**Background**

Schools, small studios and offices want drawings, labels and handwriting made with real ink, which a printer cannot give. We plan a desk pen plotter that draws on single A4 sheets with the customer's own pens. We expect to build 2,000 a year.

We are a small machine builder. We can mill, turn, cut and fold sheet, weld, saw and assemble. Local firms cast, mould, extrude, coat, wind springs and populate boards for us, and we buy motion parts from catalogues.

**Goals**

- The pen reaches a full A4 sheet, 210 x 297 mm (ISO 216). A margin of up to 15 mm may stay blank where the sheet is held.
- The smallest commanded move is 0.02 mm or finer.
- It draws straight lines at 100 mm/s.
- It takes pens of 9 to 13 mm diameter and lifts them at least 8 mm off the paper.
- The force on the tip can be set from 0.25 N for soft fibre tips to 0.8 N for ballpoints, with a 10 g pen.
- The user can repeat the last drawing, or pause, without a computer.

**Constraints**

- Everything that moves stays within 500 mm wide, 550 mm deep and 250 mm high. Plugged-in leads do not count.
- Mass is at most 4.5 kg, as it is put away after use.
- It runs from our stocked 12 V, 3 A adapter (5.5 x 2.1 mm plug) and a USB type B lead.
- Users change pens by hand. A push of 20 N down on the pen clamp must bend nothing.
- It is used indoors, on a desk, in dry air.
- Parts and labour together cost at most 170 euros.

The designer's answer:

**What the sheet and the desk allow**

The depth limit settles the layout. If the sheet moved under a fixed bridge, its table would sweep 297 + 297 = 594 mm, and I have 550. So the sheet lies still, a bridge rolls over it front to back (Y), a carriage rolls along the bridge (X), and a slide on the carriage lifts the pen.

The loads are small. I allow 1.5 kg for the bridge with all it carries. At 2 m/s² it needs 3 N and reaches 100 mm/s within 2.5 mm. The hand is the heavier case: 20 N on the pen clamp, some 80 mm in front of the beam, twists it with 1,600 N mm.

The cost limit rules out ball rails for X and Y, which would come to nearly 1.2 m a machine. It also rules out a moulded housing: a 20,000 euro tool would put 10 euros on each of the first year's machines. I take one 20 x 20 mm aluminium profile with V-shaped slot mouths. The slots guide the wheels, hold the belts and take nuts, and the 4.2 mm core is ready for an M5 tap. Two 420 mm rails, two 270 mm cross members and the 326 mm beam all come from it. Its second moment of area is about 6,900 mm⁴, so 20 N in the middle of the beam bends it 0.03 mm.

**Keeping the bridge square**

A screw of 8 mm lead would have to turn at 750 rpm for 100 mm/s, where a small stepper on 12 V has lost much of its torque. A 20-tooth pulley on a 2 mm belt moves 40 mm a turn, so 150 rpm is enough. With 200 steps and 16 microsteps, a move is 40 / 3,200 = 0.0125 mm.

Two fixed motors with crossed belts would save a motor. They need two belts of about 1.5 m and some eight idlers, all of which must be set square. I let each motor ride with what it moves instead. The belt lies still in its slot, clamped at both ends. It passes under one wheel, over the pulley and under the next wheel, so the wheels serve as idlers.

One Y motor on one side will not do. The upper wheels stand 56 mm apart and the rails 290 mm, so 0.1 mm of play would grow to 0.5 mm at the far side. Each side gets its own motor. Set to 0.7 A peak, a 0.16 N m motor gives about 80 N mm, or 12.6 N at the pulley's 6.37 mm radius.

Each rail has two wheels above and one below, and the beam has four. The lower wheels, and the front pair on the beam, sit on eccentrics with 0.5 mm throw, which take out the play. The lower wheels also stop the bridge from tipping when someone leans on the pen clamp. One M5 screw holds each end of the beam, and two 2 mm spring pins, 21.9 mm apart, stop it from rolling. If one end took the whole 1,600 N mm, a pin would carry 73 N, or 12 MPa on its hole in a 3 mm plate.

**A pen that rests lightly**

The weight of the slide makes the tip force. Slide, holder and guide block come to about 70 g. With a 10 g pen that is nearly 0.8 N, which suits a ballpoint and ruins a fibre tip. A light extension spring therefore bears part of the weight, and its upper post moves 5 mm each way in a slot. I estimate 0.2 to 0.4 N on the tip, without the guide's friction and still to be tested. A stiffer spring would widen the range, but the force would then change more over uneven paper. For harder tips, up to three steel discs of 20 g go on an ear of the slide instead. One M3 screw holds them, and it takes the same key as the spring's upper post.

A cam on a fourth motor of the same type lifts the slide 11 mm. The lever never exceeds 6.6 mm, so the motor needs about 5 N mm of its 80, or (0.8 + 0.6) x 6.6 = 9 with all three discs on and no spring. A hobby servo would be lighter, but its small gears would take every stroke. The same motor also brings no new type of driver or plug. When the tip meets the paper the cam turns on and leaves the pin, so the pen floats.

The holder has two V seats with 30 degree flanks, 26 mm apart over their outer faces, and a thumb screw opposite. It takes 8 to 15 mm pens and stands them all upright.

**Holding the sheet, and the wires**

The bed is 1.5 mm steel, so that loose magnets hold the corners; a bought clip takes the top edge. At 2 mm the bed would add nearly 0.5 kg and exceed the mass limit. Two engraved rules meet in a corner where the sheet is laid, and the surface under the paper stays smooth. The magnets are four loose strips of magnetic rubber, 80 x 12 x 2 mm. They come in the box, are not drawn, and can be kept under the bed's front. Small disc magnets would grip harder, but a child at school who swallows two can be gravely hurt. The grip of the strips is to be tested.

Riding motors need a moving harness. Under the bed it lies as a flat U of 45 mm radius in a tray. Above, it stands as an arch, 335 mm long between its ties. The wires of the right motor cross in the beam's upper slot under a cover.

**Cut, turned or bought**

- Rails, beam and cross members are 6063-T6, sawn, tapped and anodised. Beam and cross members are milled to length, since they set the gauge.
- Side, carriage and corner plates and the pen slide are 3 mm 5052-H32, laser-cut, tumbled and anodised; the left side plate also has a folded tab. The corner plates run down as legs. The tray is folded from 1.5 mm of the same alloy.
- The bed is folded DC01, painted. Lift bracket (3 mm) and pen holder (2 mm) are folded S235, painted. The slide's discs are laser-cut from 4 mm of the same steel and painted too.
- Wheels are turned from acetal in one chucking, so that both bearing seats run true to the V. Spacers and cam are turned from 6061-T6, eccentrics from 303 stainless hexagon bar.
- The slot cover is extruded PVC, the feet are moulded EPDM and the spring is 304 wire.
- Motors, pulleys, belts, bearings, miniature guide, switches, clip, magnetic strips and screws are catalogue parts. The board has three buttons for record, run and pause; its four drivers, USB and job memory are not drawn.

**From frame to first line**

The cross members go between the rails, with their slot nuts already in. The bed follows, carrying clip, rocker switch and board. The carriage rolls onto the beam before the left side plate closes it, and the bridge rolls onto the rails from the front. Then come belts, corner plates and feet. The pen head goes on with two screws from above. Harness and tray come last, with the setting of eccentrics, belts and pen force.

**Against the brief**

- Reach: met; the travel is 222 x 326 mm. The clip covers 6 mm of the sheet, plus half the pen point's thickness, and 15 mm are allowed. The travel is 326 - 297 = 29 mm longer than the sheet, with most of the spare at the front. With rules and clip 5 mm further back, the pen would stop up to 4 mm short of the top edge beside the clip, where nothing holds the sheet. As they lie, it passes that edge by at least 5 - 4 = 1 mm. Magnets should sit half over the edge, and then cover 6 mm too.
- Smallest move: met, 0.0125 mm where 0.02 is allowed.
- 100 mm/s: to be tested.
- Pens of 9 to 13 mm: met, 8 to 15 mm.
- Lift of 8 mm: met with an 11 mm stroke, if the user sets no more than 3 mm of float.
- Tip force: not shown yet; weight and spring alone give 0.2 to 1.0 N. The guide's friction adds to that or takes from it, and must be measured. If it is a large part of 0.25 N, the guide needs lighter seals or less preload. Without discs, about 0.4 N is the most with the spring on; unhooked, it is nearly 0.8 N with nothing between. Each disc adds 0.2 N, as much as the spring's own range, so no gap is left. All three give 0.4 + 3 x 0.2 = 1.0 N, which leaves 0.2 N for an error in the estimated 0.4.
- Repeat and pause: the buttons are there; the memory and firmware are to be tested.
- Space: met by estimate, about 445 x 465 x 225 mm within 500 x 550 x 250. Width and height come from the harness, which loops up past the left motor at home.
- Mass: met, 4.1 kg of 4.5, which leaves 0.4 kg for the magnetic strips and the board's undrawn parts.
- Supply: met, 24 W or 2 A at 12 V from an adapter of 3 A, with openings for both sockets at the rear.
- Dry indoor air: met; the folded steel is painted, and bare bearing steel keeps well there.
- 20 N on the clamp: to be tested. The beam's pins have ample room, at 12 MPa where the plate yields at about 190. The thumb screw has less: with a 13 mm pen its head ends 12 mm outside the arm, and 20 x 12 = 240 N mm puts about 180 MPa on its core. It must be ordered in class 4.8 or better, which yields at 320. With the pen raised, such a push can turn the cam back. A sideways push above 12.6 N slips the X motor, and the machine must home again.
- Cost: not costed; parts and labour must be added up against the 170 euros before release. One profile, flat plates, four equal motors and few tools serve it.

Three weak spots remain. Nothing limits the pull when a belt is tensioned: 15 N already puts 27 N on the X motor's shaft, and I allow 28 N, so the belts must be pulled with a spring scale. The harness arch bends to about 37 mm radius where it needs 35; it must be measured over the whole travel, and lengthened if it bends tighter. And without current, only the motor's detent torque is left to hold the pen up. If the data sheet gives less than the 9 N mm above, the cam needs a flat for the pin to rest on.

design.py (build123d, millimetres) builds the pieces and their assembly, and ends with product, the parts list, where each made piece names the folder of its shop programs. Its other words: bodies: what moves as one, the first standing still; joins: how the copies of a body hold; joints: a tree, each at 0 in the pose drawn; stops: copies that meet at the end of a range; couples: gears, screws, belts and cables; followers: pushed along until they touch; springs: their two ends; cables: drawn only; order: each copy with the way it comes from, and how far; show: about six seconds of the product at work; comes_out: pulls right out; bends: pressed aside as the other moves; in_place: wound, tied or threaded where it sits; yearly: how many are made in a year; spec: the ratings, loads, sizes and flows of such a product; aside: pushed off its place meanwhile. Part 1 of 2:

FILE: design.py
"""A4 flatbed pen plotter: a bridge on two rails, a carriage on the bridge, a pen slide on the carriage."""
import math

from build123d import *


CLEAR = {3: 3.4, 4: 4.5, 5: 5.5}  # clearance holes
PITCH = {1.6: 0.35, 3: 0.5, 4: 0.7, 5: 0.8}
PLATE = 3  # all cut plates

# V-slot profile 20 x 20, slot 6
PROFILE = 20
HALF = PROFILE / 2
VEE, MOUTH, LIP = 9.2, 6.2, 1.8
SLOT_W, SLOT_FLOOR, SLOT_DEPTH = 11, 6, 6.1
CORE, CORE_TAP = 4.2, 14

# Base
BASE_L, RAIL_X, TOP = 420, 145, 53  # TOP: the rails' upper face; the legs keep all that moves 10 off the desk
RAIL_Z = TOP - HALF
INNER = 2 * RAIL_X - PROFILE
CROSS_Y, HEAD_BORE = 95, 9
BED_T, BED_W = 1.5, INNER - 1
BED_Z = TOP + BED_T
CORNER_W, CORNER_PITCH, LEG_W = 41, 21, 10
SOLE, FOOT_H, FOOT_WALL, FOOT_GRIP = 2, 7, 1.5, 0.6
CELL, COLUMNS, ROWS, GRID_X, GRID_Y = 10, 21, 30, -120, -198
BORDER, TICK, TICK_PITCH, LINE_W, LINE_DEPTH = 235, 2.5, 25.4, 0.75, 0.3

# Panel and board
BUTTON_X, BUTTON_Y, LAMP_Y = (-61.5, -39, -22), 171, 179.5
BUTTON_D, BUTTON_H, BUTTON_TRAVEL = 5.5, 13.5, 0.25
BUTTON_LEGS, LAMP_LEGS = (6.5, 4.5), 2.54
POST_X = -56
POSTS = [(POST_X + side * half, y) for half, y in ((25, 194), (21.5, 145)) for side in (-1, 1)]
STANDOFF, STANDOFF_AF, BOARD_T = 10, 5.5, 1.6
BOARD_X, BOARD_Y = (-114, -10), (130, 208)
BOARD_Z = TOP - STANDOFF  # its upper face; the parts hang below
JACK_X, JACK_W, USB_X, USB_W = -91, 10.5, -69, 13.5  # openings for a 5.5 x 2.1 DC socket and a USB B socket
PLUGS = {"left": (-101, 135.5), "right": (-76, 135.5), "x": (-51, 135.5), "lift": (-26, 135.5),
         "y home": (-88.5, 135.5), "x home": (-63.5, 135.5), "rocker": (-105.5, 199)}
PLUG_PITCH = 2.5
ROCKER_AT, ROCKER_CUT = (26, 177), (19.2, 13)  # the panel cut-out of a 21 x 15 rocker
CLIP_L, CLIP_W, CLIP_T, CLIP_Y, CLIP_PITCH = 100, 24, 0.6, 114.5, 72
BARREL_D, BARREL_L, BARREL_AT, BAIL_D, BAIL_W, BAIL_REACH, CAP_D = 7, 88, 13.5, 2.2, 93, 23, 4.4

# Wheels on 625 bearings
WHEEL_D, WHEEL_W, TREAD = 24, 10.2, 5.6
BEARING_D, BEARING_W, SHIM, SEAT_GRIP = 16, 5, 1, 0.08
STACK = 2 * BEARING_W + SHIM
DIP = (VEE - TREAD) / 2  # how far a wheel sinks into the V
AXLE = HALF + WHEEL_D / 2 - DIP  # from the profile's middle
SPACER_D, SPACER_BORE, SPACER_L = 8, 5.1, 12.5
STAND = SPACER_L + STACK / 2  # from a plate to its wheels' middle
ECC_AF, ECC_BOSS, ECC_BOSS_L, THROW, ECC_WASHER = 10, 7, 2.5, 0.5, 1  # the washer seats the bolt's head all round the boss's hole

# Motors (NEMA 17), GT2 pulleys and belts
MOTOR_S, MOTOR_L, MOTOR_PITCH, PILOT = 42.3, 26, 31, 22
SHAFT_D, SHAFT_L, FLAT, FLAT_L = 5, 22, 2, 15
PLUG_OUT, PLUG_Z = 31, 5 - MOTOR_L
TEETH, BELT_PITCH, BELT_W = 20, 2, 6
BELT_BACK, BELT_LAND, BELT_TOOTH = 0.38, 0.25, 0.71  # the pitch line lies between back and land
PULLEY_R = TEETH * BELT_PITCH / (2 * math.pi)
PULLEY_HUB, PULLEY_MID = 7, 11.5
CLAMP_Y, CLAMP_L, TAILS, NUT_L, NUT_NECK = 200, 5, (12, 7), 7, 1.4

# Bridge
BRIDGE_Y, CARRIAGE_X = 46, 110
SIDE_X = RAIL_X + STAND  # the side plates' inner faces
Y_WHEELS, Y_MOTOR, BEAM_UP = 28, 29, 56  # the last two above the rails' middle
BEAM_Z = RAIL_Z + BEAM_UP
SIDE_TOP, SIDE_HALF, WAIST, LOBE = BEAM_UP + HALF + 9, 22, 27, 9
KEY_D, KEY_L, KEY_AT = 2, 10, 7.75  # two spring pins in each end of the beam set its roll and keep it
Y_MAX = CLAMP_Y - NUT_L / 2 - math.sqrt((WHEEL_D / 2) ** 2 - (AXLE - HALF + LIP - NUT_NECK) ** 2) - Y_WHEELS  # the wheels meet the belt clamps
STOP_Y, STOP_L, STOP_HEAD = 196, 10, 7  # the stop screw trips the Y home switch, and is set along its slot
SWITCH_PITCH, SWITCH_T, SWITCH_PRESSED = 6.5, 5.8, 6.1  # the lever trips at 6.4 and ends at 5.8
Y_SWITCH = (round(STOP_Y - STOP_HEAD / 2 - SWITCH_PRESSED - Y_MAX, 1), 4)
SIDE_TIE = (16, BEAM_UP + 6)
STRIKER, STRIKER_L, STRIKER_OUT = (-10, BEAM_UP + STAND - SWITCH_T / 2), 8, 1.5  # on the middle of the X home lever; it sets where that trips
X_CLAMP = SIDE_X - 8

# Carriage
DECK_Z = BEAM_Z + STAND  # the plate's underside
FRONT_WHEELS, REAR_WHEELS, X_MOTOR = 40, 29, 35
WINDOW_W, WINDOW_REAR = 44, 11
DECK_TIE = (-39, 1.5)
X_MAX = SIDE_X - FRONT_WHEELS - WHEEL_D / 2  # the front wheels meet the side plates
X_SWITCH = (X_MAX - SIDE_X + STRIKER_OUT + SWITCH_PRESSED, -6)
EAR_X, EAR_W, EAR_Y, SUNK_D = 27.5, 10, -9.5, 6.72  # the pen head's two screws lie flush in the plate

# Pen head; heights from the lift motor's axis
LIFT_Y, LIFT_Z = -21.5, BEAM_Z + 33  # the motor's face
BRACKET_W, BRACKET_LOW = 40, -65
GUIDE_L, GUIDE_AT, GUIDE_PITCH, GUIDE_H = 45, -41.5, 20, 10  # miniature rail 9
BLOCK_AT, BLOCK_HOLES = -47, (15, 10)
STROKE = 11
CAM_D, CAM_T, CAM_OFF, CAM_GAP, CAM_BORE, PIN_D = 24, 8, 6, 1, SHAFT_D + 0.02, 4
CAM_SCREW, CAM_TAPPED, TAP_WAY = 5, 8, 3.6  # the set screw's height, its thread's reach from the axis, the hole beyond
BREAK = 0.3  # turned edges
PIN_AT = (CAM_D + PIN_D) / 2 - CAM_OFF
PIN_UP = PIN_AT + STROKE
LIFT_TURN = math.degrees(math.acos(((PIN_AT + CAM_OFF) ** 2 - CAM_OFF ** 2 - PIN_UP ** 2) / (2 * CAM_OFF * PIN_UP)))  # the cam has lifted the slide to its stop
SLIDE_W, SLIDE_TOP, SLIDE_LOW = 24, 14, -64.5
WEIGHTS, WEIGHT_AT, WEIGHT_D, WEIGHT_T = 3, (24, -7), 28.7, 4  # 20 g each, for harder tips; with fewer of them their screw passes beside the motor
SPRING_X, SPRING_TOP, SPRING_LOW, SPRING_D, SPRING_WIRE, POST_OUT = 15.5, -30, -60, 4, 0.25, 7.4
SPRING_SET = 5  # the spring bears part of the slide's weight; its upper post moves so far each way, for 0.2 to 0.4 N on the tip
SPRING_L = SPRING_TOP - SPRING_LOW - 3  # between its posts, with the pen down
HOLDER_T, HOLDER_W, HOLDER_H, SEAT_FOOT, SEAT_LIP, HORN = 2, 38, 26, 6, 11, 13
VEE_AT, VEE_SLOPE = 7.5, 30  # for pens of 8 to 15
ARM_X, ARM_H, ARM_L, ARM_END = 15, 16, 29, -6
KNOB_D, KNOB_T, KNOB_L, KNOB_OUT = 13, 3.5, 16, 4
SLIDE_Y = LIFT_Y - PLATE - GUIDE_H  # the slide's back
HOLDER_Y = SLIDE_Y - PLATE

# Harness: under the frame it lies as a flat U in a tray, which also covers the board and the rocker's tabs
HARNESS_D, TIE_UP, TIE_OUT = 10, 8.8, 14
ARCH_TOP, TIE_TURN = (-146, -33, 70), 30  # the arch's crown from the beam's middle, and the carriage's tie turned along it
BAND_W, BAND_T, BAND_OUT, BAND_PAD = 10, 1.2, 13, 1.6  # the P-clips at the U's ends
LANE_X, LOOP_R = -125, 45  # the U's moving leg, and its bend
TAB_W, TAB_TOP, TAB_L = 12, -13, 43  # the left side plate reaches under the rail and leads that leg
TRAY_AT, TRAY_W, TRAY_L, TRAY_T, TRAY_LIP, TRAY_WALL = (-43, 4.5), 186, 409, 1.5, 9, 22
HANGERS, HANGER_L = [(-80, CROSS_Y), (35, CROSS_Y), (-10, -CROSS_Y)], 25
TRAY_Z = TOP - PROFILE - HANGER_L  # its floor

ON = (Align.CENTER, Align.CENTER, Align.MIN)
UNDER = (Align.CENTER, Align.CENTER, Align.MAX)
X, Y, Z = Vector(1, 0, 0), Vector(0, 1, 0), Vector(0, 0, 1)


def rounded(*corners):
    """A face from its corners (x, y) or (x, y, radius)."""
    with BuildSketch(mode=Mode.PRIVATE) as face:
        Polygon(*[c[:2] for c in corners], align=None)
        for x, y, radius in (c for c in corners if len(c) == 3):
            fillet(face.vertices().sort_by_distance((x, y, 0))[0], radius)
    return face.sketch if face.sketch.face().normal_at().Z > 0 else Sketch() + -face.sketch.face()


def both_sides(*corners):
    """The right half of an outline, followed by its mirror image."""
    return [*corners, *[(-c[0], *c[1:]) for c in reversed(corners)]]


def square(pitch, x=0, y=0):
    return [(x + i * pitch / 2, y + j * pitch / 2) for j in (-1, 1) for i in (-1, 1)]


def drill(holes):
    """Cuts (x, y, diameter) out of the open sketch."""
    for x, y, d in holes:
        with Locations((x, y)):
            Circle(d / 2, mode=Mode.SUBTRACT)


def flange(place, width, high, t):
    """A square bend and its leg: it leaves a sheet that lies on z = 0 along x, and rises to high."""
    with BuildPart(mode=Mode.PRIVATE) as leg:
        with BuildSketch(Plane.XZ):
            with Locations((0, 2 * t)):
                Circle(2 * t)
                Circle(t, mode=Mode.SUBTRACT)
                Rectangle(2 * t, 2 * t, align=(Align.MIN, Align.MAX), mode=Mode.INTERSECT)
            with Locations((t, 2 * t)):
                Rectangle(t, high - 2 * t, align=Align.MIN)
        extrude(amount=width / 2, both=True)
    return place * leg.part


# ---- Profiles

def profile_outline():
    side = both_sides((HALF - 0.6, HALF), (VEE / 2, HALF), (MOUTH / 2, HALF - (VEE - MOUTH) / 2), (MOUTH / 2, HALF - LIP), (SLOT_W / 2, HALF - LIP),
                      (SLOT_W / 2, HALF - SLOT_DEPTH + (SLOT_W - SLOT_FLOOR) / 2), (SLOT_FLOOR / 2, HALF - SLOT_DEPTH))
    return [(x * c - y * s, x * s + y * c) for c, s in ((1, 0), (0, 1), (-1, 0), (0, -1)) for x, y in side]


def make_profile(length):
    """Along z, with M5 in both ends of the core."""
    with BuildPart() as bar:
        with BuildSketch():
            Polygon(*profile_outline(), align=None)
            Circle(CORE / 2, mode=Mode.SUBTRACT)
        extrude(amount=length / 2, both=True)
        with Locations(*[(0, 0, end * (length - CORE_TAP) / 2) for end in (-1, 1)]):
            Cylinder(2.5, CORE_TAP, mode=Mode.SUBTRACT)
    return bar.part


def make_rail():
    with BuildPart() as rail:
        add(make_profile(BASE_L))
        with Locations(Plane.YZ.offset(HALF)), Locations((0, -CROSS_Y), (0, CROSS_Y)):
            CounterBoreHole(CLEAR[5] / 2, HEAD_BORE / 2, SLOT_DEPTH)
    return rail.part


def make_cross_member():
    return make_profile(INNER)


KEYS, KEY_DEPTH = [(-KEY_AT, -KEY_AT), (KEY_AT, KEY_AT)], KEY_L - PLATE + 1


def make_beam():
    with BuildPart() as beam:
        add(make_profile(2 * SIDE_X))
        with Locations(*[(*key, end * (SIDE_X - KEY_DEPTH / 2)) for key in KEYS for end in (-1, 1)]):
            Cylinder(KEY_D / 2, KEY_DEPTH, mode=Mode.SUBTRACT)
    return beam.part


COVER_L = 2 * SIDE_X - 1


def cover_outline():
    """A flush strip whose two legs hook under the lips."""
    neck = MOUTH / 2 - 0.1
    return both_sides((VEE / 2 - 0.1, 0), (neck, -1.5), (neck, -LIP - 0.1), (neck + 0.6, -LIP - 0.1), (neck, -LIP - 1.6), (neck - 0.9, -LIP - 1.6), (neck - 0.9, -1))


def make_slot_cover():
    with BuildPart() as cover:
        with BuildSketch():
            Polygon(*cover_outline(), align=None)
        extrude(amount=COVER_L / 2, both=True)
    return cover.part


# ---- Base

FLANGE_END = BED_T + PROFILE  # below the bed's face
SOCKET_TOP = BOARD_Z - BOARD_T + 0.5 - BED_Z
BED_HOLES = ([(x, y, CLEAR[3]) for x, y in POSTS] + [(x, BUTTON_Y, BUTTON_D + 1) for x in BUTTON_X] + [(x, LAMP_Y, 4) for x in BUTTON_X]
             + [(side * CLIP_PITCH / 2, CLIP_Y, CLEAR[4]) for side in (-1, 1)])
CLINCH_X, CLINCH_HOLE = RAIL_X - CORNER_PITCH, 6.4

GRID_W, GRID_L = COLUMNS * CELL, ROWS * CELL
RULES = {"side rule's edges": ((GRID_X, GRID_Y), (0, GRID_L), (CELL, 0), 2),
         "side rule's centimetres": ((GRID_X, GRID_Y + 2 * CELL), (CELL, 0), (0, CELL), ROWS - 1),
         "side rule's inches": ((GRID_X - TICK, GRID_Y + GRID_L), (TICK, 0), (0, -TICK_PITCH), int(GRID_L / TICK_PITCH) + 1),
         "front rule's outer edge": ((GRID_X, GRID_Y), (BORDER, 0), (0, 0), 1),
         "front rule's inner edge": ((GRID_X, GRID_Y + CELL), (GRID_W, 0), (0, 0), 1),
         "front rule's centimetres": ((GRID_X + 2 * CELL, GRID_Y), (0, CELL), (CELL, 0), COLUMNS - 1),
         "front rule's inches": ((GRID_X, GRID_Y - TICK), (0, TICK), (TICK_PITCH, 0), int(BORDER / TICK_PITCH) + 1)}


def make_bed():
    """Its face lies on z = 0."""
    end = BASE_L / 2
    with BuildPart() as bed:
        with BuildSketch(Plane.YZ):
            add(rounded(*both_sides((end, 0, 2 * BED_T), (end, -FLANGE_END), (end - BED_T, -FLANGE_END), (end - BED_T, -BED_T, BED_T))))
        extrude(amount=BED_W / 2, both=True)
        with BuildSketch(Plane.XZ):
            with Locations((-CLINCH_X, RAIL_Z - BED_Z), (CLINCH_X, RAIL_Z - BED_Z)):
                Circle(CLINCH_HOLE / 2)
        extrude(amount=end, both=True, mode=Mode.SUBTRACT)
        with BuildSketch(Plane.XZ):
            for x, width in ((JACK_X, JACK_W), (USB_X, USB_W)):  # notches for the sockets
                with Locations((x, SOCKET_TOP)):
                    Rectangle(width, FLANGE_END, align=(Align.CENTER, Align.MAX))
        extrude(amount=-end, mode=Mode.SUBTRACT)
        with BuildSketch():
            for x, y, d in BED_HOLES:
                with Locations((x, y)):
                    Circle(d / 2)
            with Locations(ROCKER_AT):
                Rectangle(*ROCKER_CUT)
        extrude(amount=-BED_T, mode=Mode.SUBTRACT)
        with BuildSketch():
            for (x, y), (wide, long), (dx, dy), count in RULES.values():
                with Locations(*[(x + wide / 2 + k * dx, y + long / 2 + k * dy) for k in range(count)]):
                    Rectangle(wide + LINE_W, long + LINE_W)
        extrude(amount=-LINE_DEPTH, mode=Mode.SUBTRACT)
    return bed.part


LEG_END = SOLE - RAIL_Z
TAIL_SLOT = 3.5  # the belt's way out, below the rail's face


def make_corner_plate():
    """About the rail's core; x points inward."""
    inner = CORNER_W - HALF
    with BuildPart() as plate:
        with BuildSketch():
            add(rounded((-HALF, HALF, 2), (-HALF, -HALF, 2), (-LEG_W / 2, -HALF, 1.5), (-LEG_W / 2, LEG_END, 1), (LEG_W / 2, LEG_END, 1),
                        (LEG_W / 2, -2 * HALF, 4), (LEG_W / 2 + HALF, -HALF, 4), (inner, -HALF, 4), (inner, HALF, 6)))
            drill([(0, 0, CLEAR[5]), (CORNER_PITCH, 0, CLEAR[5])])
            with Locations((0, HALF - TAIL_SLOT)):
                RectangleRounded(BELT_W + 1.5, 2.6, 0.5, mode=Mode.SUBTRACT)
        extrude(amount=PLATE / 2, both=True)
    return plate.part


def make_foot():
    with BuildPart() as foot:
        with BuildSketch():
            RectangleRounded(LEG_W + 2 * FOOT_WALL, PLATE + 2 * FOOT_WALL, FOOT_WALL)
        extrude(amount=FOOT_H)
        with Locations((0, 0, SOLE)):
            Box(LEG_W - FOOT_GRIP, PLATE - FOOT_GRIP, FOOT_H, align=ON, mode=Mode.SUBTRACT)  # it stretches over the leg
    return foot.part


TRAY_FLAT = (TRAY_W - 4 * TRAY_T, TRAY_L - 4 * TRAY_T)  # between the bends
TRAY_HOLES = [(x - TRAY_AT[0], y - TRAY_AT[1], CLEAR[4] + 0.5) for x, y in HANGERS]
# Rear, front, right and left: where the bend begins, its length, the height. The bridge's tab passes over the left lip
TRAY_FLANGES = [(Rot(0, 0, angle) * Pos(TRAY_FLAT[k] / 2, 0), TRAY_FLAT[1 - k] - 2 * TRAY_T, high)
                for angle, k, high in ((90, 1, TRAY_WALL), (270, 1, TRAY_LIP), (0, 0, TRAY_WALL), (180, 0, TRAY_LIP))]


def make_tray():
    with BuildPart() as tray:
        with BuildSketch():
            RectangleRounded(*TRAY_FLAT, 1)
            drill(TRAY_HOLES)
        extrude(amount=TRAY_T)
        add([flange(*side, TRAY_T) for side in TRAY_FLANGES])
    return tray.part


def on_board(x, y):
    """A place under the panel in the coordinates of the board, which hangs parts down."""
    return sum(BOARD_X) / 2 - x, y - sum(BOARD_Y) / 2


def make_board():
    with BuildPart() as board:
        with BuildSketch():
            RectangleRounded(BOARD_X[1] - BOARD_X[0], BOARD_Y[1] - BOARD_Y[0], 2)
            drill([(*on_board(*post), 3.2) for post in POSTS])
            with Locations(*[on_board(x, BUTTON_Y) for x in BUTTON_X]), GridLocations(*BUTTON_LEGS, 2, 2):
                Circle(0.55, mode=Mode.SUBTRACT)
            with Locations(*[on_board(x, LAMP_Y) for x in BUTTON_X]), GridLocations(LAMP_LEGS, 1, 2, 1):
                Circle(0.45, mode=Mode.SUBTRACT)
        extrude(amount=BOARD_T)
    return board.part


# ---- Bridge and carriage

def motor_holes(x, y):
    """The NEMA 17 face."""
    return [(x, y, PILOT + 0.3)] + [(*p, CLEAR[3]) for p in square(MOTOR_PITCH, x, y)]


def switch_holes(x, y):
    return [(x, y + k * SWITCH_PITCH / 2, 1.6) for k in (-1, 1)]


SIDE_KEYS = [(x, BEAM_UP + y, KEY_D) for x, y in KEYS]
SIDE_TAPPED = switch_holes(*Y_SWITCH) + [(*SIDE_TIE, 3), (*STRIKER, 3)]
DECK_TAPPED = switch_holes(*X_SWITCH) + [(*DECK_TIE, 3)]
DECK_SUNK = [(side * EAR_X, EAR_Y, CLEAR[3]) for side in (-1, 1)]
TAB_AT, TAB_BEND = WAIST - TAB_W / 2, TAB_TOP + PLATE
TAB_HOLE = (TAB_AT, TAB_TOP - PLATE, LANE_X - BAND_OUT + SIDE_X + PLATE)


def side_face(tab_end=None):
    """About the rail's middle; x points to the rear. The left plate has a tab, which runs down to tab_end."""
    wide, notch, foot, tab = Y_WHEELS + LOBE, BEAM_UP + HALF - 4.5, -AXLE - LOBE, WAIST - TAB_W
    upper = both_sides((WAIST, AXLE - 10, 2), (wide, AXLE - 7, 6), (wide, AXLE + 6, 7), (SIDE_HALF, AXLE + 18, 6), (SIDE_HALF, SIDE_TOP, 4), (3.5, SIDE_TOP, 1.5), (3.5, notch, 1.5))
    lower = both_sides((-WAIST, -3, 8), (-LOBE, foot, 8))
    if tab_end:
        lower[2:] = [(tab - 4, foot, 8), (tab - 4, TAB_BEND + 3, 1.5), (tab, TAB_BEND + 3, 1.5), (tab, tab_end), (WAIST, tab_end)]
    with BuildSketch(mode=Mode.PRIVATE) as face:
        add(rounded(*upper, *lower))
        drill([(-Y_WHEELS, AXLE, 5.2), (Y_WHEELS, AXLE, 5.2), (0, -AXLE, ECC_BOSS + 0.2), (0, BEAM_UP, CLEAR[5]), *motor_holes(0, Y_MOTOR)])
    return face.sketch


def make_side_plate():
    with BuildPart() as plate:
        with BuildSketch():
            add(side_face())
            drill(SIDE_KEYS)
        extrude(amount=PLATE)
    return plate.part


def make_left_plate():
    """It also carries the harness, the Y home switch and the striker."""
    with BuildPart() as plate:
        with BuildSketch():
            add(side_face(TAB_BEND))
            drill(SIDE_KEYS + SIDE_TAPPED)
        extrude(amount=PLATE)
        add(flange(Location((TAB_AT, TAB_BEND, 0), (0, 0, -90)), TAB_W, TAB_L, PLATE))
        with Locations(Location(TAB_HOLE, (90, 0, 0))):
            Hole(2, PLATE)
    return plate.part

def make_carriage_plate():
    """About the beam's middle."""
    front, rear, back, motor = -AXLE - 10.5, AXLE + 9.5, X_MOTOR + MOTOR_S / 2, MOTOR_S / 2
    lobe, window = FRONT_WHEELS + 13, WINDOW_W / 2
    left = [(-motor, back, 4), (-motor, rear, 2), (-REAR_WHEELS - 8, rear, 9), (-REAR_WHEELS - 12, 11, 4), (-lobe + 4, 7, 7), (-lobe + 2, front, 10)]
    right = [(lobe, front, 10), (REAR_WHEELS + 8, rear, 9), (motor, rear, 2), (motor, back, 4)]
    mouth = both_sides((-FRONT_WHEELS + 5, front, 8), (-window - 4.5, LIFT_Y - PLATE, 5), (-window, LIFT_Y - PLATE, 1), (-window, WINDOW_REAR, 4))
    with BuildPart() as plate:
        with BuildSketch():
            add(rounded(*left, *mouth, *right))
            for side in (-1, 1):
                drill([(side * REAR_WHEELS, AXLE, 5.2), (side * (FRONT_WHEELS + THROW), -AXLE, ECC_BOSS + 0.2)])
            drill(motor_holes(0, X_MOTOR) + DECK_TAPPED)
        extrude(amount=PLATE)
        with Locations(*[(x, y, PLATE) for x, y, _ in DECK_SUNK]):
            CounterSinkHole(CLEAR[3] / 2, SUNK_D / 2, counter_sink_angle=90)
    return plate.part

def wheel_section():
    """(radius, z) round half the wheel: a rib keeps the bearings' outer rings apart."""
    seat, side, chamfer_ = (BEARING_D - SEAT_GRIP) / 2, WHEEL_W / 2, (WHEEL_W - TREAD) / 2
    half = [(seat - 1, SHIM / 2), (seat, SHIM / 2), (seat, side - BREAK), (seat + BREAK, side), (WHEEL_D / 2 - chamfer_, side), (WHEEL_D / 2, TREAD / 2)]
    return half + [(r, -z) for r, z in reversed(half)]


def make_wheel():
    with BuildPart() as wheel:
        with BuildSketch(Plane.XZ):
            Polygon(*wheel_section(), align=None)
        revolve(axis=Axis.Z)
    return wheel.part


def make_tube(outside, bore, length):
    with BuildPart() as tube:
        Cylinder(outside / 2, length, align=ON)
        Hole(bore / 2)
    return tube.part


def make_spacer():
    return make_tube(SPACER_D, SPACER_BORE, SPACER_L)


def make_eccentric():
    """The boss turns in the plate and carries the bolt to the rail or away; a shim makes up the length."""
    with BuildPart() as eccentric:
        with BuildSketch():
            RegularPolygon(ECC_AF / 2, 6, major_radius=False)
        extrude(amount=SPACER_L - SHIM)
        Cylinder(ECC_BOSS / 2, ECC_BOSS_L, align=UNDER)
        with Locations((-THROW, 0)):
            Hole(SPACER_BORE / 2)
    return eccentric.part


# ---- Pen head: the plates stand on x and y, with z to the front

EAR_TOP = DECK_Z - LIFT_Z
EAR_BEND = EAR_TOP - 2 * PLATE  # where the bend leaves the upright
EAR_L = EAR_Y - LIFT_Y + 6
BRACKET_TAPPED = [(0, GUIDE_AT + k * GUIDE_PITCH / 2, 3) for k in (-1, 1)]
EAR_TAPPED = [(side * EAR_X, EAR_TOP, LIFT_Y - EAR_Y) for side in (-1, 1)]
BLOCK_SCREWS = [(i * BLOCK_HOLES[0] / 2, j * BLOCK_HOLES[1] / 2) for j in (-1, 1) for i in (-1, 1)]


def bracket_face(ear_end=EAR_BEND):
    """The upright, with its two ears running up to ear_end."""
    side, inner, outer, top = BRACKET_W / 2, EAR_X - EAR_W / 2, EAR_X + EAR_W / 2, MOTOR_S / 2
    with BuildSketch(mode=Mode.PRIVATE) as face:
        add(rounded(*both_sides((side, BRACKET_LOW, 4), (side, EAR_BEND - 15, 3), (outer - 3.5, EAR_BEND - 5.6, 2), (outer, EAR_BEND - 5.6, 0.5), (outer, ear_end), (inner, ear_end),
                                (inner, EAR_BEND - 1.5, 1), (side, EAR_BEND - 1.5, 1), (side, top, 2), (PILOT / 2 + 0.15, top, 1), (PILOT / 2 + 0.15, 0))))
        drill(motor_holes(0, 0))
        with Locations((SPRING_X, SPRING_TOP)):
            SlotOverall(2 * SPRING_SET + 3, CLEAR[3], rotation=90, mode=Mode.SUBTRACT)
    return face.sketch


def make_lift_bracket():
    """About the motor's axis, on its face."""
    with BuildPart() as bracket:
        with BuildSketch():
            add(bracket_face())
            drill(BRACKET_TAPPED)
        extrude(amount=PLATE)
        add([flange(Location((x, EAR_BEND, PLATE), (180, 0, -90)), EAR_W, EAR_L + PLATE, PLATE) for x in (-EAR_X, EAR_X)])
        with Locations(*[Location(hole, (-90, 0, 0)) for hole in EAR_TAPPED]):
            Hole(1.5, PLATE)
    return bracket.part


def make_cam():
    """About its bore, with the low side toward +y. The set screw lies in the high side, which never reaches the pin."""
    with BuildPart() as cam:
        with Locations((0, -CAM_OFF)):
            Cylinder(CAM_D / 2, CAM_T, align=ON)
        chamfer(cam.edges().filter_by(GeomType.CIRCLE), BREAK)
        Hole(CAM_BORE / 2)
        with Locations(Location((0, -CAM_TAPPED, CAM_SCREW), (90, 0, 0))):
            Cylinder(1.5, CAM_TAPPED, align=UNDER, mode=Mode.SUBTRACT)
            Cylinder(TAP_WAY / 2, CAM_D, align=ON, mode=Mode.SUBTRACT)
    return cam.part


SLIDE_TAPPED = [(SPRING_X, SPRING_LOW, 3), (*WEIGHT_AT, 3)]
PIN_HOLE = PIN_D - 0.03  # press fit


def make_pen_slide():
    """About the motor's axis, with the pen down. The slot's lower end meets the shaft at full lift: the motor finds its zero there."""
    side, ear, play = SLIDE_W / 2, SPRING_X + 4.5, 0.5
    out, low, high = WEIGHT_AT[0] + 4.5, WEIGHT_AT[1] - 4.5, WEIGHT_AT[1] + 4.5  # the weights' ear
    with BuildPart() as slide:
        with BuildSketch():
            add(rounded((-side, SLIDE_LOW, 2), (ear, SLIDE_LOW, 3), (ear, SPRING_LOW + 4.5, 3), (side, SPRING_LOW + 4.5, 1.5),
                        (side, low, 1.5), (out, low, 3), (out, high, 3), (side, high, 1.5), (side, SLIDE_TOP, 1), (-side, SLIDE_TOP, 1)))
            with Locations((0, (play - STROKE) / 2)):
                SlotCenterToCenter(STROKE - play, SHAFT_D + 2 * play, rotation=90, mode=Mode.SUBTRACT)
            drill([(x, BLOCK_AT + y, CLEAR[3]) for x, y in BLOCK_SCREWS] + [(0, PIN_AT, PIN_HOLE)] + SLIDE_TAPPED)
        extrude(amount=PLATE)
    return slide.part


KEY_HOLES, KEY_HOLE = [(x, y) for x, y in BLOCK_SCREWS if x > 0], 3  # a key reaches the screws under the arm
ARM_BEND, SEAT_BEND = ARM_X - 2 * HOLDER_T, HOLDER_H / 2 - 2 * HOLDER_T  # where the bends leave the back
SEAT_W = HOLDER_W / 2 + ARM_BEND - HOLDER_T  # the seats' bends stop short of the arm's
SEAT_X = (SEAT_W - HOLDER_W) / 2


def holder_back():
    upper = [(ARM_BEND, ARM_H / 2), (ARM_BEND - HOLDER_T, ARM_H / 2), (ARM_BEND - HOLDER_T, SEAT_BEND), (-HOLDER_W / 2, SEAT_BEND)]
    return rounded(*[(x, -y) for x, y in reversed(upper)], *upper)


def holder_seat():
    """A V between two horns; y is the height above the slide."""
    edge, mouth = HOLDER_W / 2, (SEAT_LIP - VEE_AT) / math.tan(math.radians(VEE_SLOPE))
    half = [(edge, HORN, 1), (edge - 2.5, HORN, 1), (edge - 4.5, SEAT_LIP, 1), (mouth, SEAT_LIP, 1)]
    return rounded((edge, SEAT_FOOT, 1), *half, (0, VEE_AT, 1), *both_sides(*half)[len(half):], (-edge, SEAT_FOOT))


def make_pen_holder():
    """One folded blank: a V seat above and below, and an arm that carries the thumb screw round to the front."""
    with BuildPart() as holder:
        with BuildSketch():
            add(holder_back())
            drill([(*p, CLEAR[3]) for p in BLOCK_SCREWS])
        extrude(amount=HOLDER_T)
        add([flange(Location((SEAT_X, side * SEAT_BEND, 0), (0, 0, side * 90)), SEAT_W, SEAT_FOOT, HOLDER_T) for side in (-1, 1)])
        with BuildSketch(*[Plane.XZ.offset(side * (HOLDER_H - HOLDER_T) / 2) for side in (-1, 1)]):
            add(holder_seat())
        extrude(amount=HOLDER_T / 2, both=True)
        add(flange(Pos(ARM_BEND, 0), ARM_H, ARM_L - 2 * HOLDER_T, HOLDER_T))
        add(flange(Location((ARM_X, 0, ARM_L - 2 * HOLDER_T), (0, -90, 0)), ARM_H, ARM_X - ARM_END, HOLDER_T))
        fillet(holder.edges().filter_by(Axis.Z).group_by(Axis.Z)[-1], HOLDER_T)
        with Locations((0, 0, ARM_L)):
            Hole(1.5, HOLDER_T)
            with Locations(*KEY_HOLES):
                Hole(KEY_HOLE / 2, HOLDER_T)
    return holder.part


def make_slide_weight():
    return make_tube(WEIGHT_D, CLEAR[3], WEIGHT_T)


def make_pen_spring():  # its hooks go round the two posts
    return make_tube(SPRING_D, SPRING_D - 2 * SPRING_WIRE, SPRING_L)


# ---- Bought units

def make_motor():
    """The face lies on z = 0, the plug points to -y."""
    with BuildPart() as motor:
        for top, tall, corner in ((0, 8, 3), (-8, 7, 6), (-15, MOTOR_L - 15, 3)):  # front cap, stator, rear cap
            with BuildSketch(Plane.XY.offset(top)) as section:
                Rectangle(MOTOR_S, MOTOR_S)
                chamfer(section.vertices(), corner)
            extrude(amount=-tall)
        with Locations((0, -MOTOR_S / 2, PLUG_Z)):
            Box(16, 10, 10)
        Cylinder(PILOT / 2, 2, align=ON)
        Hole(SHAFT_D / 2 + 0.05)
        with Locations(*square(MOTOR_PITCH)):
            Cylinder(1.5, 4.5, align=UNDER, mode=Mode.SUBTRACT)
        with Locations((0, 0, -MOTOR_L)):
            Cylinder(4.7, 3, align=ON, mode=Mode.SUBTRACT)
            with Locations(*square(MOTOR_PITCH)):
                Cylinder(3, 2, align=ON, mode=Mode.SUBTRACT)
    return motor.part


def make_motor_trim():
    """The rear bearing and the heads of the four tie screws."""
    with BuildPart() as trim:
        with Locations((0, 0, 0.2 - MOTOR_L)), Locations(*square(MOTOR_PITCH)):
            Cylinder(2.6, 1.8, align=ON)
            Box(2.8, 0.6, 2, mode=Mode.SUBTRACT)
            Box(0.6, 2.8, 2, mode=Mode.SUBTRACT)
        with Locations((0, 0, 1.5 - MOTOR_L)):
            add(make_tube(9.4, SHAFT_D + 0.1, 1.5))
    return trim.part


def make_motor_plug():
    with BuildPart() as plug:
        with Locations((0, -MOTOR_S / 2 - 5, PLUG_Z)):
            Box(16, 2, 6, align=(Align.CENTER, Align.MAX, Align.CENTER))
            Box(13.5, PLUG_OUT - MOTOR_S / 2 - 5, 4.5, align=(Align.CENTER, Align.MAX, Align.CENTER))
    return plug.part


def make_motor_shaft():
    with BuildPart() as shaft:
        with Locations((0, 0, SHAFT_L)):
            Cylinder(SHAFT_D / 2, SHAFT_L + MOTOR_L - 1, align=UNDER)
        chamfer(shaft.edges().filter_by(GeomType.CIRCLE), 0.3)
        with Locations((0, FLAT + 1, SHAFT_L)):
            Box(SHAFT_D, 2, FLAT_L, align=UNDER, mode=Mode.SUBTRACT)
    return shaft.part


def make_pulley():
    """GT2, with the hub's end on z = 0."""
    tip = PULLEY_R - BELT_LAND
    with BuildPart() as pulley:
        Cylinder(8, PULLEY_HUB + 1, align=ON)
        with BuildSketch(Plane.XY.offset(PULLEY_HUB + 1)):
            Circle(tip)
            with PolarLocations(tip, TEETH):
                Rectangle(1.5, 1.25, mode=Mode.SUBTRACT)
        extrude(amount=BELT_W + 1)
        with Locations((0, 0, PULLEY_HUB + BELT_W + 2)):
            Cylinder(8, 1, align=ON)
        Hole(SHAFT_D / 2)
        with Locations(*[Plane((0, 0, PULLEY_HUB / 2), z_dir=way) for way in (X, Y)]):
            Cylinder(1.5, 8, align=ON, mode=Mode.SUBTRACT)
    return pulley.part


BELT_RUN = HALF - DIP - BELT_BACK  # the pitch line under the wheels, from the profile's middle
BELT_LOW = HALF - SLOT_DEPTH + BELT_TOOTH + BELT_LAND  # and under a clamp


def make_belt(path):
    """A toothed belt along its pitch line, with the teeth on the right hand and one in the middle."""
    count = int(path.length / 2 / BELT_PITCH - 0.5)
    tooth = both_sides((-0.62, -BELT_LAND), (-0.4, -BELT_LAND - BELT_TOOTH))
    spots = [Plane(path @ s, path % s, Z) for s in (0.5 + k * BELT_PITCH / path.length for k in range(-count, count + 1))]
    teeth = [spot.from_local_coords(p) for spot in spots for p in tooth]
    back = [spot.from_local_coords((x, BELT_BACK)) for spot in spots for x in (-0.62, 0.62)]
    with BuildPart() as belt:
        with BuildSketch():
            Polygon(*teeth, *reversed(back), align=None)
        extrude(amount=BELT_W / 2, both=True)
    return belt.part


def make_y_belt():
    """As it lies in the rail's slot: x along it, y out of it."""
    end, out = BASE_L / 2, HALF - TAIL_SLOT + BELT_TOOTH / 2
    half = [(end - 2, out), (CLAMP_Y + 4, BELT_LOW), (CLAMP_Y - 4, BELT_LOW), (CLAMP_Y - 9, BELT_RUN)]
    corners = [(-end - PLATE - TAILS[0], out), *[(-x, y) for x, y in half], *reversed(half), (end + PLATE + TAILS[1], out)]
    return make_belt(Wire(FilletPolyline(*corners, radius=4).edges()))


def make_x_belt():
    """Its tails turn out of the slot, to be pulled by."""
    end = 1.5 - SIDE_X
    return make_belt(Wire(FilletPolyline(*both_sides((end, PROFILE), (end, BELT_LOW), (4 - X_CLAMP, BELT_LOW), (12 - X_CLAMP, BELT_RUN)), radius=3).edges()))


def make_loop(span, rise):
    """The stretch of a belt that is lifted out of the slot: from under one wheel, over the pulley, to under the next. It travels with the motor."""
    wheel = WHEEL_D / 2 + BELT_BACK
    lean = math.degrees(math.atan2(rise - AXLE, span) + math.asin((wheel + PULLEY_R) / math.hypot(span, rise - AXLE)))
    with BuildLine() as path:
        left = CenterArc((-span, AXLE), wheel, 288, lean - 18)
        over = CenterArc((0, rise), PULLEY_R, 90 + lean, -2 * lean)
        right = CenterArc((span, AXLE), wheel, 270 - lean, lean - 18)
        Line(left @ 1, over @ 0)
        Line(over @ 1, right @ 0)
    return make_belt(path.wire())


def make_slot_nut():
    """Its shoulders bear on z = 0; the slot runs along x."""
    with BuildPart() as nut:
        with BuildSketch(Plane.YZ):
            Polygon(*both_sides((3, NUT_NECK), (3, 0), (5, 0), (5, -1.8), (4.2, -2.6)), align=None)
        extrude(amount=NUT_L / 2, both=True)
        Hole(2)
    return nut.part


def guide_section(play):
    return both_sides((4.5 + play, -play), (4.5 + play, 2.9), (3.7 + play, 3.8), (3.7 + play, 4.4), (4.5 + play, 5.2), (4.5 + play, 6.5 + play))


def make_guide_rail():
    with BuildPart() as rail:
        with BuildSketch(Plane.XZ):
            Polygon(*guide_section(0), align=None)
        extrude(amount=GUIDE_L / 2, both=True)
        with Locations((0, 0, 6.5)), GridLocations(1, GUIDE_PITCH, 1, 2):
            CounterBoreHole(1.75, 3, 3.5)
    return rail.part


def make_guide_block():
    with BuildPart() as block:
        with Locations((0, 0, 2)):
            Box(20, 18.9, GUIDE_H - 2, align=ON)
            Box(19.4, 28.9, GUIDE_H - 2.4, align=ON)
        with BuildSketch(Plane.XZ):
            Polygon(*guide_section(0.1), align=None)
        extrude(amount=15, both=True, mode=Mode.SUBTRACT)
        with Locations((0, 0, GUIDE_H)), Locations(*BLOCK_SCREWS):
            Hole(1.5, 3)
    return block.part


def make_thumb_screw():
    with BuildPart() as screw:
        with BuildSketch():
            Circle(KNOB_D / 2)
            with PolarLocations(KNOB_D / 2, 24):
                Rectangle(0.6, 0.6, rotation=45, mode=Mode.SUBTRACT)
        extrude(amount=KNOB_T)
        Cylinder(1.5, KNOB_L, align=UNDER)
    return screw.part


BARREL_Z = CLIP_T + BARREL_D / 2
BAIL_DROP = math.degrees(math.asin((BARREL_D - CAP_D) / 2 / BAIL_REACH))


def make_clip_base():
    """About the middle of its screws; the spring lies in the barrel."""
    with BuildPart() as base:
        with BuildSketch():
            RectangleRounded(CLIP_L, CLIP_W, 3)
            with Locations((0, BARREL_AT / 2)):
                Rectangle(BARREL_L, BARREL_AT + 2)
            drill([(side * CLIP_PITCH / 2, 0, CLEAR[4]) for side in (-1, 1)])
        extrude(amount=CLIP_T)
        with BuildSketch(Plane.YZ), Locations((BARREL_AT, BARREL_Z)):
            Circle(BARREL_D / 2 + 0.2)
            Circle(BAIL_D / 2 + 0.05, mode=Mode.SUBTRACT)
        extrude(amount=BARREL_L / 2, both=True)
    return base.part


def make_wire(corners, d, radius):
    with BuildPart() as wire:
        with BuildLine() as path:
            FilletPolyline(*corners, radius=radius)
        with BuildSketch(Plane(path.wire() @ 0, z_dir=path.wire() % 0)):
            Circle(d / 2)
        sweep()
    return wire.part


def make_clip_bail():
    """About its hinge; the middle is raised for a finger."""
    side = BAIL_W / 2
    return make_wire(both_sides((side - 15, 0, 0), (side, 0, 0), (side, -BAIL_REACH, 0), (16, -BAIL_REACH, 0), (8, -BAIL_REACH, 2.5)), BAIL_D, 3)


def make_clip_caps():
    side = BAIL_W / 2
    with BuildPart() as caps:
        add(make_wire([(side, 12 - BAIL_REACH), (side, -BAIL_REACH), (side - 14, -BAIL_REACH)], CAP_D, 3))
        add(make_wire([(side, 13 - BAIL_REACH), (side, -BAIL_REACH), (side - 15, -BAIL_REACH)], BAIL_D + 0.04, 3), mode=Mode.SUBTRACT)
        mirror(about=Plane.YZ)
    return caps.part


ROCKER_TABS, ROCKER_DEPTH = (-7, 0, 7), 20


def make_rocker_housing():
    long, wide = ROCKER_CUT
    with BuildPart() as housing:
        with BuildSketch():
            RectangleRounded(21, 15, 1)
        extrude(amount=2)
        chamfer(housing.faces().sort_by(Axis.Z)[-1].edges(), 0.5)
        Box(long - 0.3, wide - 0.3, 12.5, align=UNDER)
        with BuildSketch(Plane.XZ):  # snap wedges
            Polygon((long / 2 - 0.2, -BED_T), (long / 2 + 0.1, -BED_T), (long / 2 + 0.6, -3), (long / 2 - 0.2, -8), align=None)
            mirror(about=Plane.YZ)
        extrude(amount=2.9, both=True)
        with Locations((0, 0, -4.6)):
            Box(long - 2.3, wide - 1.7, 10, align=ON, mode=Mode.SUBTRACT)
        with Locations(Location((0, 0, 1), (90, 0, 0))):
            Cylinder(0.65, wide - 0.8, mode=Mode.SUBTRACT)
        with Locations(*[(x, 0, -ROCKER_DEPTH) for x in ROCKER_TABS]):
            Box(0.8, 4.8, 8, align=ON)
    return housing.part


def make_rocker():
    """About its pivot."""
    with BuildPart() as rocker:
        with BuildSketch(Plane.XZ):
            Circle(8.3)
            Polygon((0, 1.3), (8.3, 2.8), (8.3, -2), (-8.3, -2), (-8.3, 2.8), align=None, mode=Mode.INTERSECT)
        extrude(amount=5.5, both=True)
        Cylinder(0.6, 12.1, rotation=(90, 0, 0))
    return rocker.part


def make_button_body():
    with BuildPart() as body:
        Box(6, 6, 3.5, align=ON)
        with Locations((0, 0, 3.5)):
            Hole(1.8, 1.5 + BUTTON_TRAVEL)
        with Locations((0, 0, -3.5)), GridLocations(*BUTTON_LEGS, 2, 2):
            Box(0.6, 0.7, 5, align=ON)
    return body.part


def make_button():
    with BuildPart() as button:
        with Locations((0, 0, BUTTON_H)):
            Cylinder(BUTTON_D / 2, 5.5, align=UNDER)
            fillet(button.edges().sort_by(Axis.Z)[-1], 0.6)
            Cylinder(1.75, BUTTON_H - 2, align=UNDER)
    return button.part


def make_lamp():
    """A 3 mm LED on its spacer."""
    with BuildPart() as lamp:
        Cylinder(1.5, STANDOFF + BED_T + 1, align=ON)
        fillet(lamp.edges().sort_by(Axis.Z)[-1], 1.4)
        Cylinder(2.2, 8, align=ON)
        with GridLocations(LAMP_LEGS, 1, 2, 1):
            Box(0.5, 0.5, 3, align=UNDER)
    return lamp.part


LEVER_AT, LEVER_RISE, LEVER_LIFT = (-5.2, 4, SWITCH_T / 2), 1.3, 12.5


def make_switch_case():
    """Between its two holes, with the lever at +y."""
    with BuildPart() as case:
        with BuildSketch():
            with Locations((0, 1.75)):
                Rectangle(12.8, 6.5)
            drill([(side * SWITCH_PITCH / 2, 0, 2) for side in (-1, 1)] + [(*LEVER_AT[:2], 1.1)])
        extrude(amount=SWITCH_T)
        with Locations(LEVER_AT):
            Box(1.6, 2, 3.4, mode=Mode.SUBTRACT)
        with Locations((0, -3.25, SWITCH_T / 2)), GridLocations(5.08, 1, 3, 1):
            Box(0.5, 3.5, 1.2)
    return case.part


def make_switch_lever():
    with BuildPart() as lever:
        with Locations(LEVER_AT):
            Cylinder(0.5, SWITCH_T)
            Box(0.4, LEVER_RISE, 3.2, align=(Align.CENTER, Align.MIN, Align.CENTER))
        with Locations(Location(Vector(LEVER_AT) + Y * LEVER_RISE, (0, 0, LEVER_LIFT))):
            Box(10.8, 0.3, 3.2, align=(Align.MIN, Align.CENTER, Align.CENTER))
    return lever.part


TIE_EYE = 1.8


def make_cable_tie():
    """Its screw eye lies on z = 0; the harness runs along x."""
    with BuildPart() as tie:
        with BuildSketch():
            Circle(4.4)
            Rectangle(6.2, TIE_OUT - 2, align=(Align.CENTER, Align.MIN))
            Circle(2.2, mode=Mode.SUBTRACT)
        extrude(amount=TIE_EYE)
        with Locations((0, 7.5, 0)):
            Box(6.2, 4.6, 5, align=ON)
        with BuildSketch(Plane.YZ), Locations((TIE_OUT, TIE_UP)):
            Circle(HARNESS_D / 2 + 1.2)
            Circle(HARNESS_D / 2, mode=Mode.SUBTRACT)
        extrude(amount=1.8, both=True)
    return tie.part


BAND_UP, BAND_LEGS = HARNESS_D / 2 + BAND_T, 2 * BAND_T + 0.2


def make_p_clip():
    """Its screw stands on z = 0; the harness runs along y, on the -x side."""
    with BuildPart() as clip:
        with BuildSketch(Plane.XZ):
            with Locations((-BAND_OUT, 0)):
                Rectangle(BAND_OUT + BAND_W / 2, BAND_LEGS, align=Align.MIN)
            with Locations((-BAND_OUT, BAND_UP)):
                Circle(BAND_UP)
                Circle(HARNESS_D / 2, mode=Mode.SUBTRACT)
        extrude(amount=BAND_W / 2, both=True)
        fillet(clip.edges().filter_by(Axis.Z).group_by(Axis.X)[-1], 4)
        Hole(2.2)
    return clip.part

# ---- Standard fasteners

def make_screw(d, length, head="button"):
    """ISO 7380 (button), ISO 4762 (cap) or ISO 4026 (set)."""
    across, high, key = {"button": {3: (5.7, 1.65, 2), 4: (7.6, 2.2, 2.5), 5: (9.5, 2.75, 3)}, "set": {3: (0, 0, 1.5), 4: (0, 0, 2)},
                         "cap": {1.6: (3, 1.6, 1.5), 3: (5.5, 3, 2.5), 4: (STOP_HEAD, 4, 3), 5: (8.5, 5, 4)}}[head][d]
    with BuildPart() as screw:
        if high:
            Cylinder(across / 2, high, align=ON)
            fillet(screw.edges().sort_by(Axis.Z)[-1], high * (0.85 if head == "button" else 0.1))
        Cylinder(d / 2, length, align=UNDER)
        with BuildSketch(Plane.XY.offset(high)):
            RegularPolygon(key / 2, 6, major_radius=False)
        extrude(amount=-0.4 * d, mode=Mode.SUBTRACT)
    return screw.part


def make_sunk_screw(length):
    """ISO 10642 M3."""
    with BuildPart() as screw:
        Cone(1.5, SUNK_D / 2, SUNK_D / 2 - 1.5, align=UNDER)
        Cylinder(1.5, length, align=UNDER)
        with BuildSketch():
            RegularPolygon(1, 6, major_radius=False)
        extrude(amount=-1.2, mode=Mode.SUBTRACT)
    return screw.part


def make_spring_pin():
    """ISO 8752, as fitted."""
    with BuildPart() as pin:
        Cylinder(KEY_D / 2, KEY_L, align=UNDER)
        chamfer(pin.edges().filter_by(GeomType.CIRCLE), 0.2)
        Hole(KEY_D / 2 - 0.4)
        with Locations((0, -KEY_D / 2)):
            Box(0.3, KEY_D, KEY_L, align=UNDER, mode=Mode.SUBTRACT)
    return pin.part

def make_nut(d, across, high, collar=0):
    with BuildPart() as nut:
        with BuildSketch():
            RegularPolygon(across / 2, 6, major_radius=False)
        extrude(amount=high)
        if collar:
            Cylinder(across / 2 - 0.3, high + collar, align=ON)
        Hole(d / 2)
    return nut.part


def make_clinch_nut():
    with BuildPart() as nut:
        Cylinder(4.35, 2, align=ON)
        Cylinder(CLINCH_HOLE / 2, 0.9, align=UNDER)
        Hole(2.5)
    return nut.part


def make_standoff():
    with BuildPart() as standoff:
        Cylinder(0.59 * STANDOFF_AF, STANDOFF, align=ON)
        chamfer(standoff.edges().filter_by(GeomType.CIRCLE), 0.08 * STANDOFF_AF)
        with BuildSketch():
            RegularPolygon(STANDOFF_AF / 2, 6, major_radius=False, rotation=30)
        extrude(amount=STANDOFF, mode=Mode.INTERSECT)
        Hole(1.5)
    return standoff.part


def make_lift_pin():
    with BuildPart() as pin:
        Cylinder(PIN_D / 2, 8, align=ON)
        chamfer(pin.edges().filter_by(GeomType.CIRCLE), 0.4)
    return pin.part


# ---- Where things stand

def at(origin, z=Z, x=None):
    return Plane(origin, x_dir=x or (Y if abs(z.X) else X), z_dir=z).location


def turned_over(x, y, z):
    return Location((x, y, z), (180, 0, 0))


SIDES = (-1, 1)
CORNERS = [(i, j) for j in SIDES for i in SIDES]
SIDE_PLATES = [at((x, BRIDGE_Y, RAIL_Z), X) for x in (-SIDE_X - PLATE, SIDE_X)]
DECK = Location((CARRIAGE_X, BRIDGE_Y, DECK_Z))
HEAD = at((CARRIAGE_X, BRIDGE_Y + LIFT_Y, LIFT_Z), -Y)
SLIDE = HEAD * Pos(0, 0, PLATE + GUIDE_H)
HOLDER = SLIDE * Pos(0, BLOCK_AT, PLATE)
CAM = HEAD * Pos(0, 0, PLATE + CAM_GAP)
SPRING_POSTS = [HEAD * Pos(SPRING_X, SPRING_TOP, PLATE), SLIDE * turned_over(SPRING_X, SPRING_LOW, 0)]
CLIP = Location((0, CLIP_Y, BED_Z))
BAIL = CLIP * Location((0, BARREL_AT, BARREL_Z), (BAIL_DROP, 0, 0))
ROCKER = Location((*ROCKER_AT, BED_Z))
BOARD = at((sum(BOARD_X) / 2, sum(BOARD_Y) / 2, BOARD_Z), -Z, -X)
BUTTONS = [Location((x, BUTTON_Y, BOARD_Z)) for x in BUTTON_X]

# Left, right, X and lift motor
MOTORS = [at((side * (SIDE_X + PLATE), BRIDGE_Y, RAIL_Z + Y_MOTOR), -side * X) for side in SIDES] + [DECK * at((0, X_MOTOR, PLATE), -Z, Y), HEAD * Rot(0, 0, -90)]
SHAFTS = MOTORS[:3] + [HEAD * Rot(0, 0, 180)]
PULLEYS = [motor * Pos(0, 0, PLATE + STAND - PULLEY_MID) for motor in MOTORS[:3]]

# Three wheels on each rail, then four on the beam; z runs from the plate to the nut
WHEELS = ([at((side * RAIL_X, BRIDGE_Y + y, RAIL_Z + z), -side * X) for side in SIDES for y, z in ((-Y_WHEELS, AXLE), (Y_WHEELS, AXLE), (-THROW, -AXLE))]
          + [at((CARRIAGE_X + side * x, BRIDGE_Y + y, BEAM_Z), -Z, side * X) for x, y in ((REAR_WHEELS, AXLE), (FRONT_WHEELS, -AXLE)) for side in SIDES])
PLAIN, ADJUSTED = (1, 2, 4, 5, 7, 8), (3, 6, 9, 10)  # the wheels on spacers and on eccentrics
BEARINGS = [wheel * Pos(0, 0, z) for wheel in WHEELS for z in (-STACK / 2, SHIM / 2)]

# Six belt clamps, the stop screw, the harness anchor and the tray's hangers, each on its slot's face
SLOTS = ([at((i * RAIL_X, j * CLAMP_Y, TOP), Z, Y) for i, j in CORNERS] + [at((side * X_CLAMP, BRIDGE_Y + HALF, BEAM_Z), Y) for side in SIDES]
         + [at((-RAIL_X - HALF, STOP_Y, RAIL_Z), -X), *[at((*p, TOP - PROFILE), -Z) for p in [(LANE_X + 2 * LOOP_R + BAND_OUT, CROSS_Y), *HANGERS]]])
SWITCHES = [at((-SIDE_X, BRIDGE_Y + Y_SWITCH[0], RAIL_Z + Y_SWITCH[1]), X, -Z), DECK * at((*X_SWITCH, 0), -Z, -Y)]
TIES = [DECK * Pos(*DECK_TIE, PLATE) * Rot(0, 0, TIE_TURN), at((-SIDE_X - PLATE, BRIDGE_Y + SIDE_TIE[0], RAIL_Z + SIDE_TIE[1]), -X, Z)]
P_CLIPS = [SLOTS[7] * Pos(0, 0, BAND_PAD), at((SIDE_PLATES[0] * Pos(TAB_HOLE)).position, -Z, -X)]

if __name__ == "__main__":
    rail, cross_member, corner_plate, foot = make_rail(), make_cross_member(), make_corner_plate(), make_foot()
    motor, trim, plug, shaft, pulley = make_motor(), make_motor_trim(), make_motor_plug(), make_motor_shaft(), make_pulley()
    wheel, inner_ring, outer_ring = make_wheel(), make_tube(8.5, 5, BEARING_W), make_tube(BEARING_D, 8.6, BEARING_W)
    shim, wheel_nut, slot_nut, tie = make_tube(8, 5.1, SHIM), make_nut(5, 8, 4.7, 1.5), make_slot_nut(), make_cable_tie()
    m3, plate_screw, y_belt, y_loop = make_screw(3, 6), make_screw(5, 12), make_y_belt(), make_loop(Y_WHEELS, Y_MOTOR)
    assembly = Compound(children=[
        *[at((side * RAIL_X, 0, RAIL_Z), Y, side * X) * rail for side in SIDES],  # Rail
        *[at((0, side * CROSS_Y, RAIL_Z), X) * cross_member for side in SIDES],  # Cross member
        *[at((i * (RAIL_X + HALF - SLOT_DEPTH), j * CROSS_Y, RAIL_Z), i * X) * make_screw(5, 25, "cap") for i, j in CORNERS],  # Frame screw
        Pos(0, 0, BED_Z) * make_bed(),  # Bed-1
        *[at((i * CLINCH_X, j * (BASE_L / 2 - BED_T), RAIL_Z), -j * Y) * make_clinch_nut() for i, j in CORNERS],  # Bed nut
        *[at((i * RAIL_X, j * (BASE_L + PLATE) / 2, RAIL_Z), i * Y, -i * X) * corner_plate for i, j in CORNERS],  # Corner plate
        *[Pos(i * RAIL_X, j * (BASE_L + PLATE) / 2) * foot for i, j in CORNERS],  # Foot
        *[at((i * RAIL_X, j * (BASE_L / 2 + PLATE), RAIL_Z), j * Y) * plate_screw for i, j in CORNERS],  # Plate screw
        *[at((i * CLINCH_X, j * (BASE_L / 2 + PLATE), RAIL_Z), j * Y) * make_screw(5, 8) for i, j in CORNERS],  # Bed screw
        CLIP * make_clip_base(),  # Clip base-1
        BAIL * make_clip_bail(),  # Clip bail-1
        BAIL * make_clip_caps(),  # Clip caps-1
        *[CLIP * Pos(side * CLIP_PITCH / 2, 0, CLIP_T) * make_screw(4, 6) for side in SIDES],  # Clip screw
        *[turned_over(side * CLIP_PITCH / 2, CLIP_Y, TOP) * make_nut(4, 7, 3.2) for side in SIDES],  # Clip nut
        ROCKER * make_rocker_housing(),  # Rocker housing-1
        ROCKER * Location((0, 0, 1), (0, -10, 0)) * make_rocker(),  # Rocker-1
        BOARD * make_board(),  # Board-1
        *[Pos(*post, BOARD_Z) * make_standoff() for post in POSTS],  # Standoff
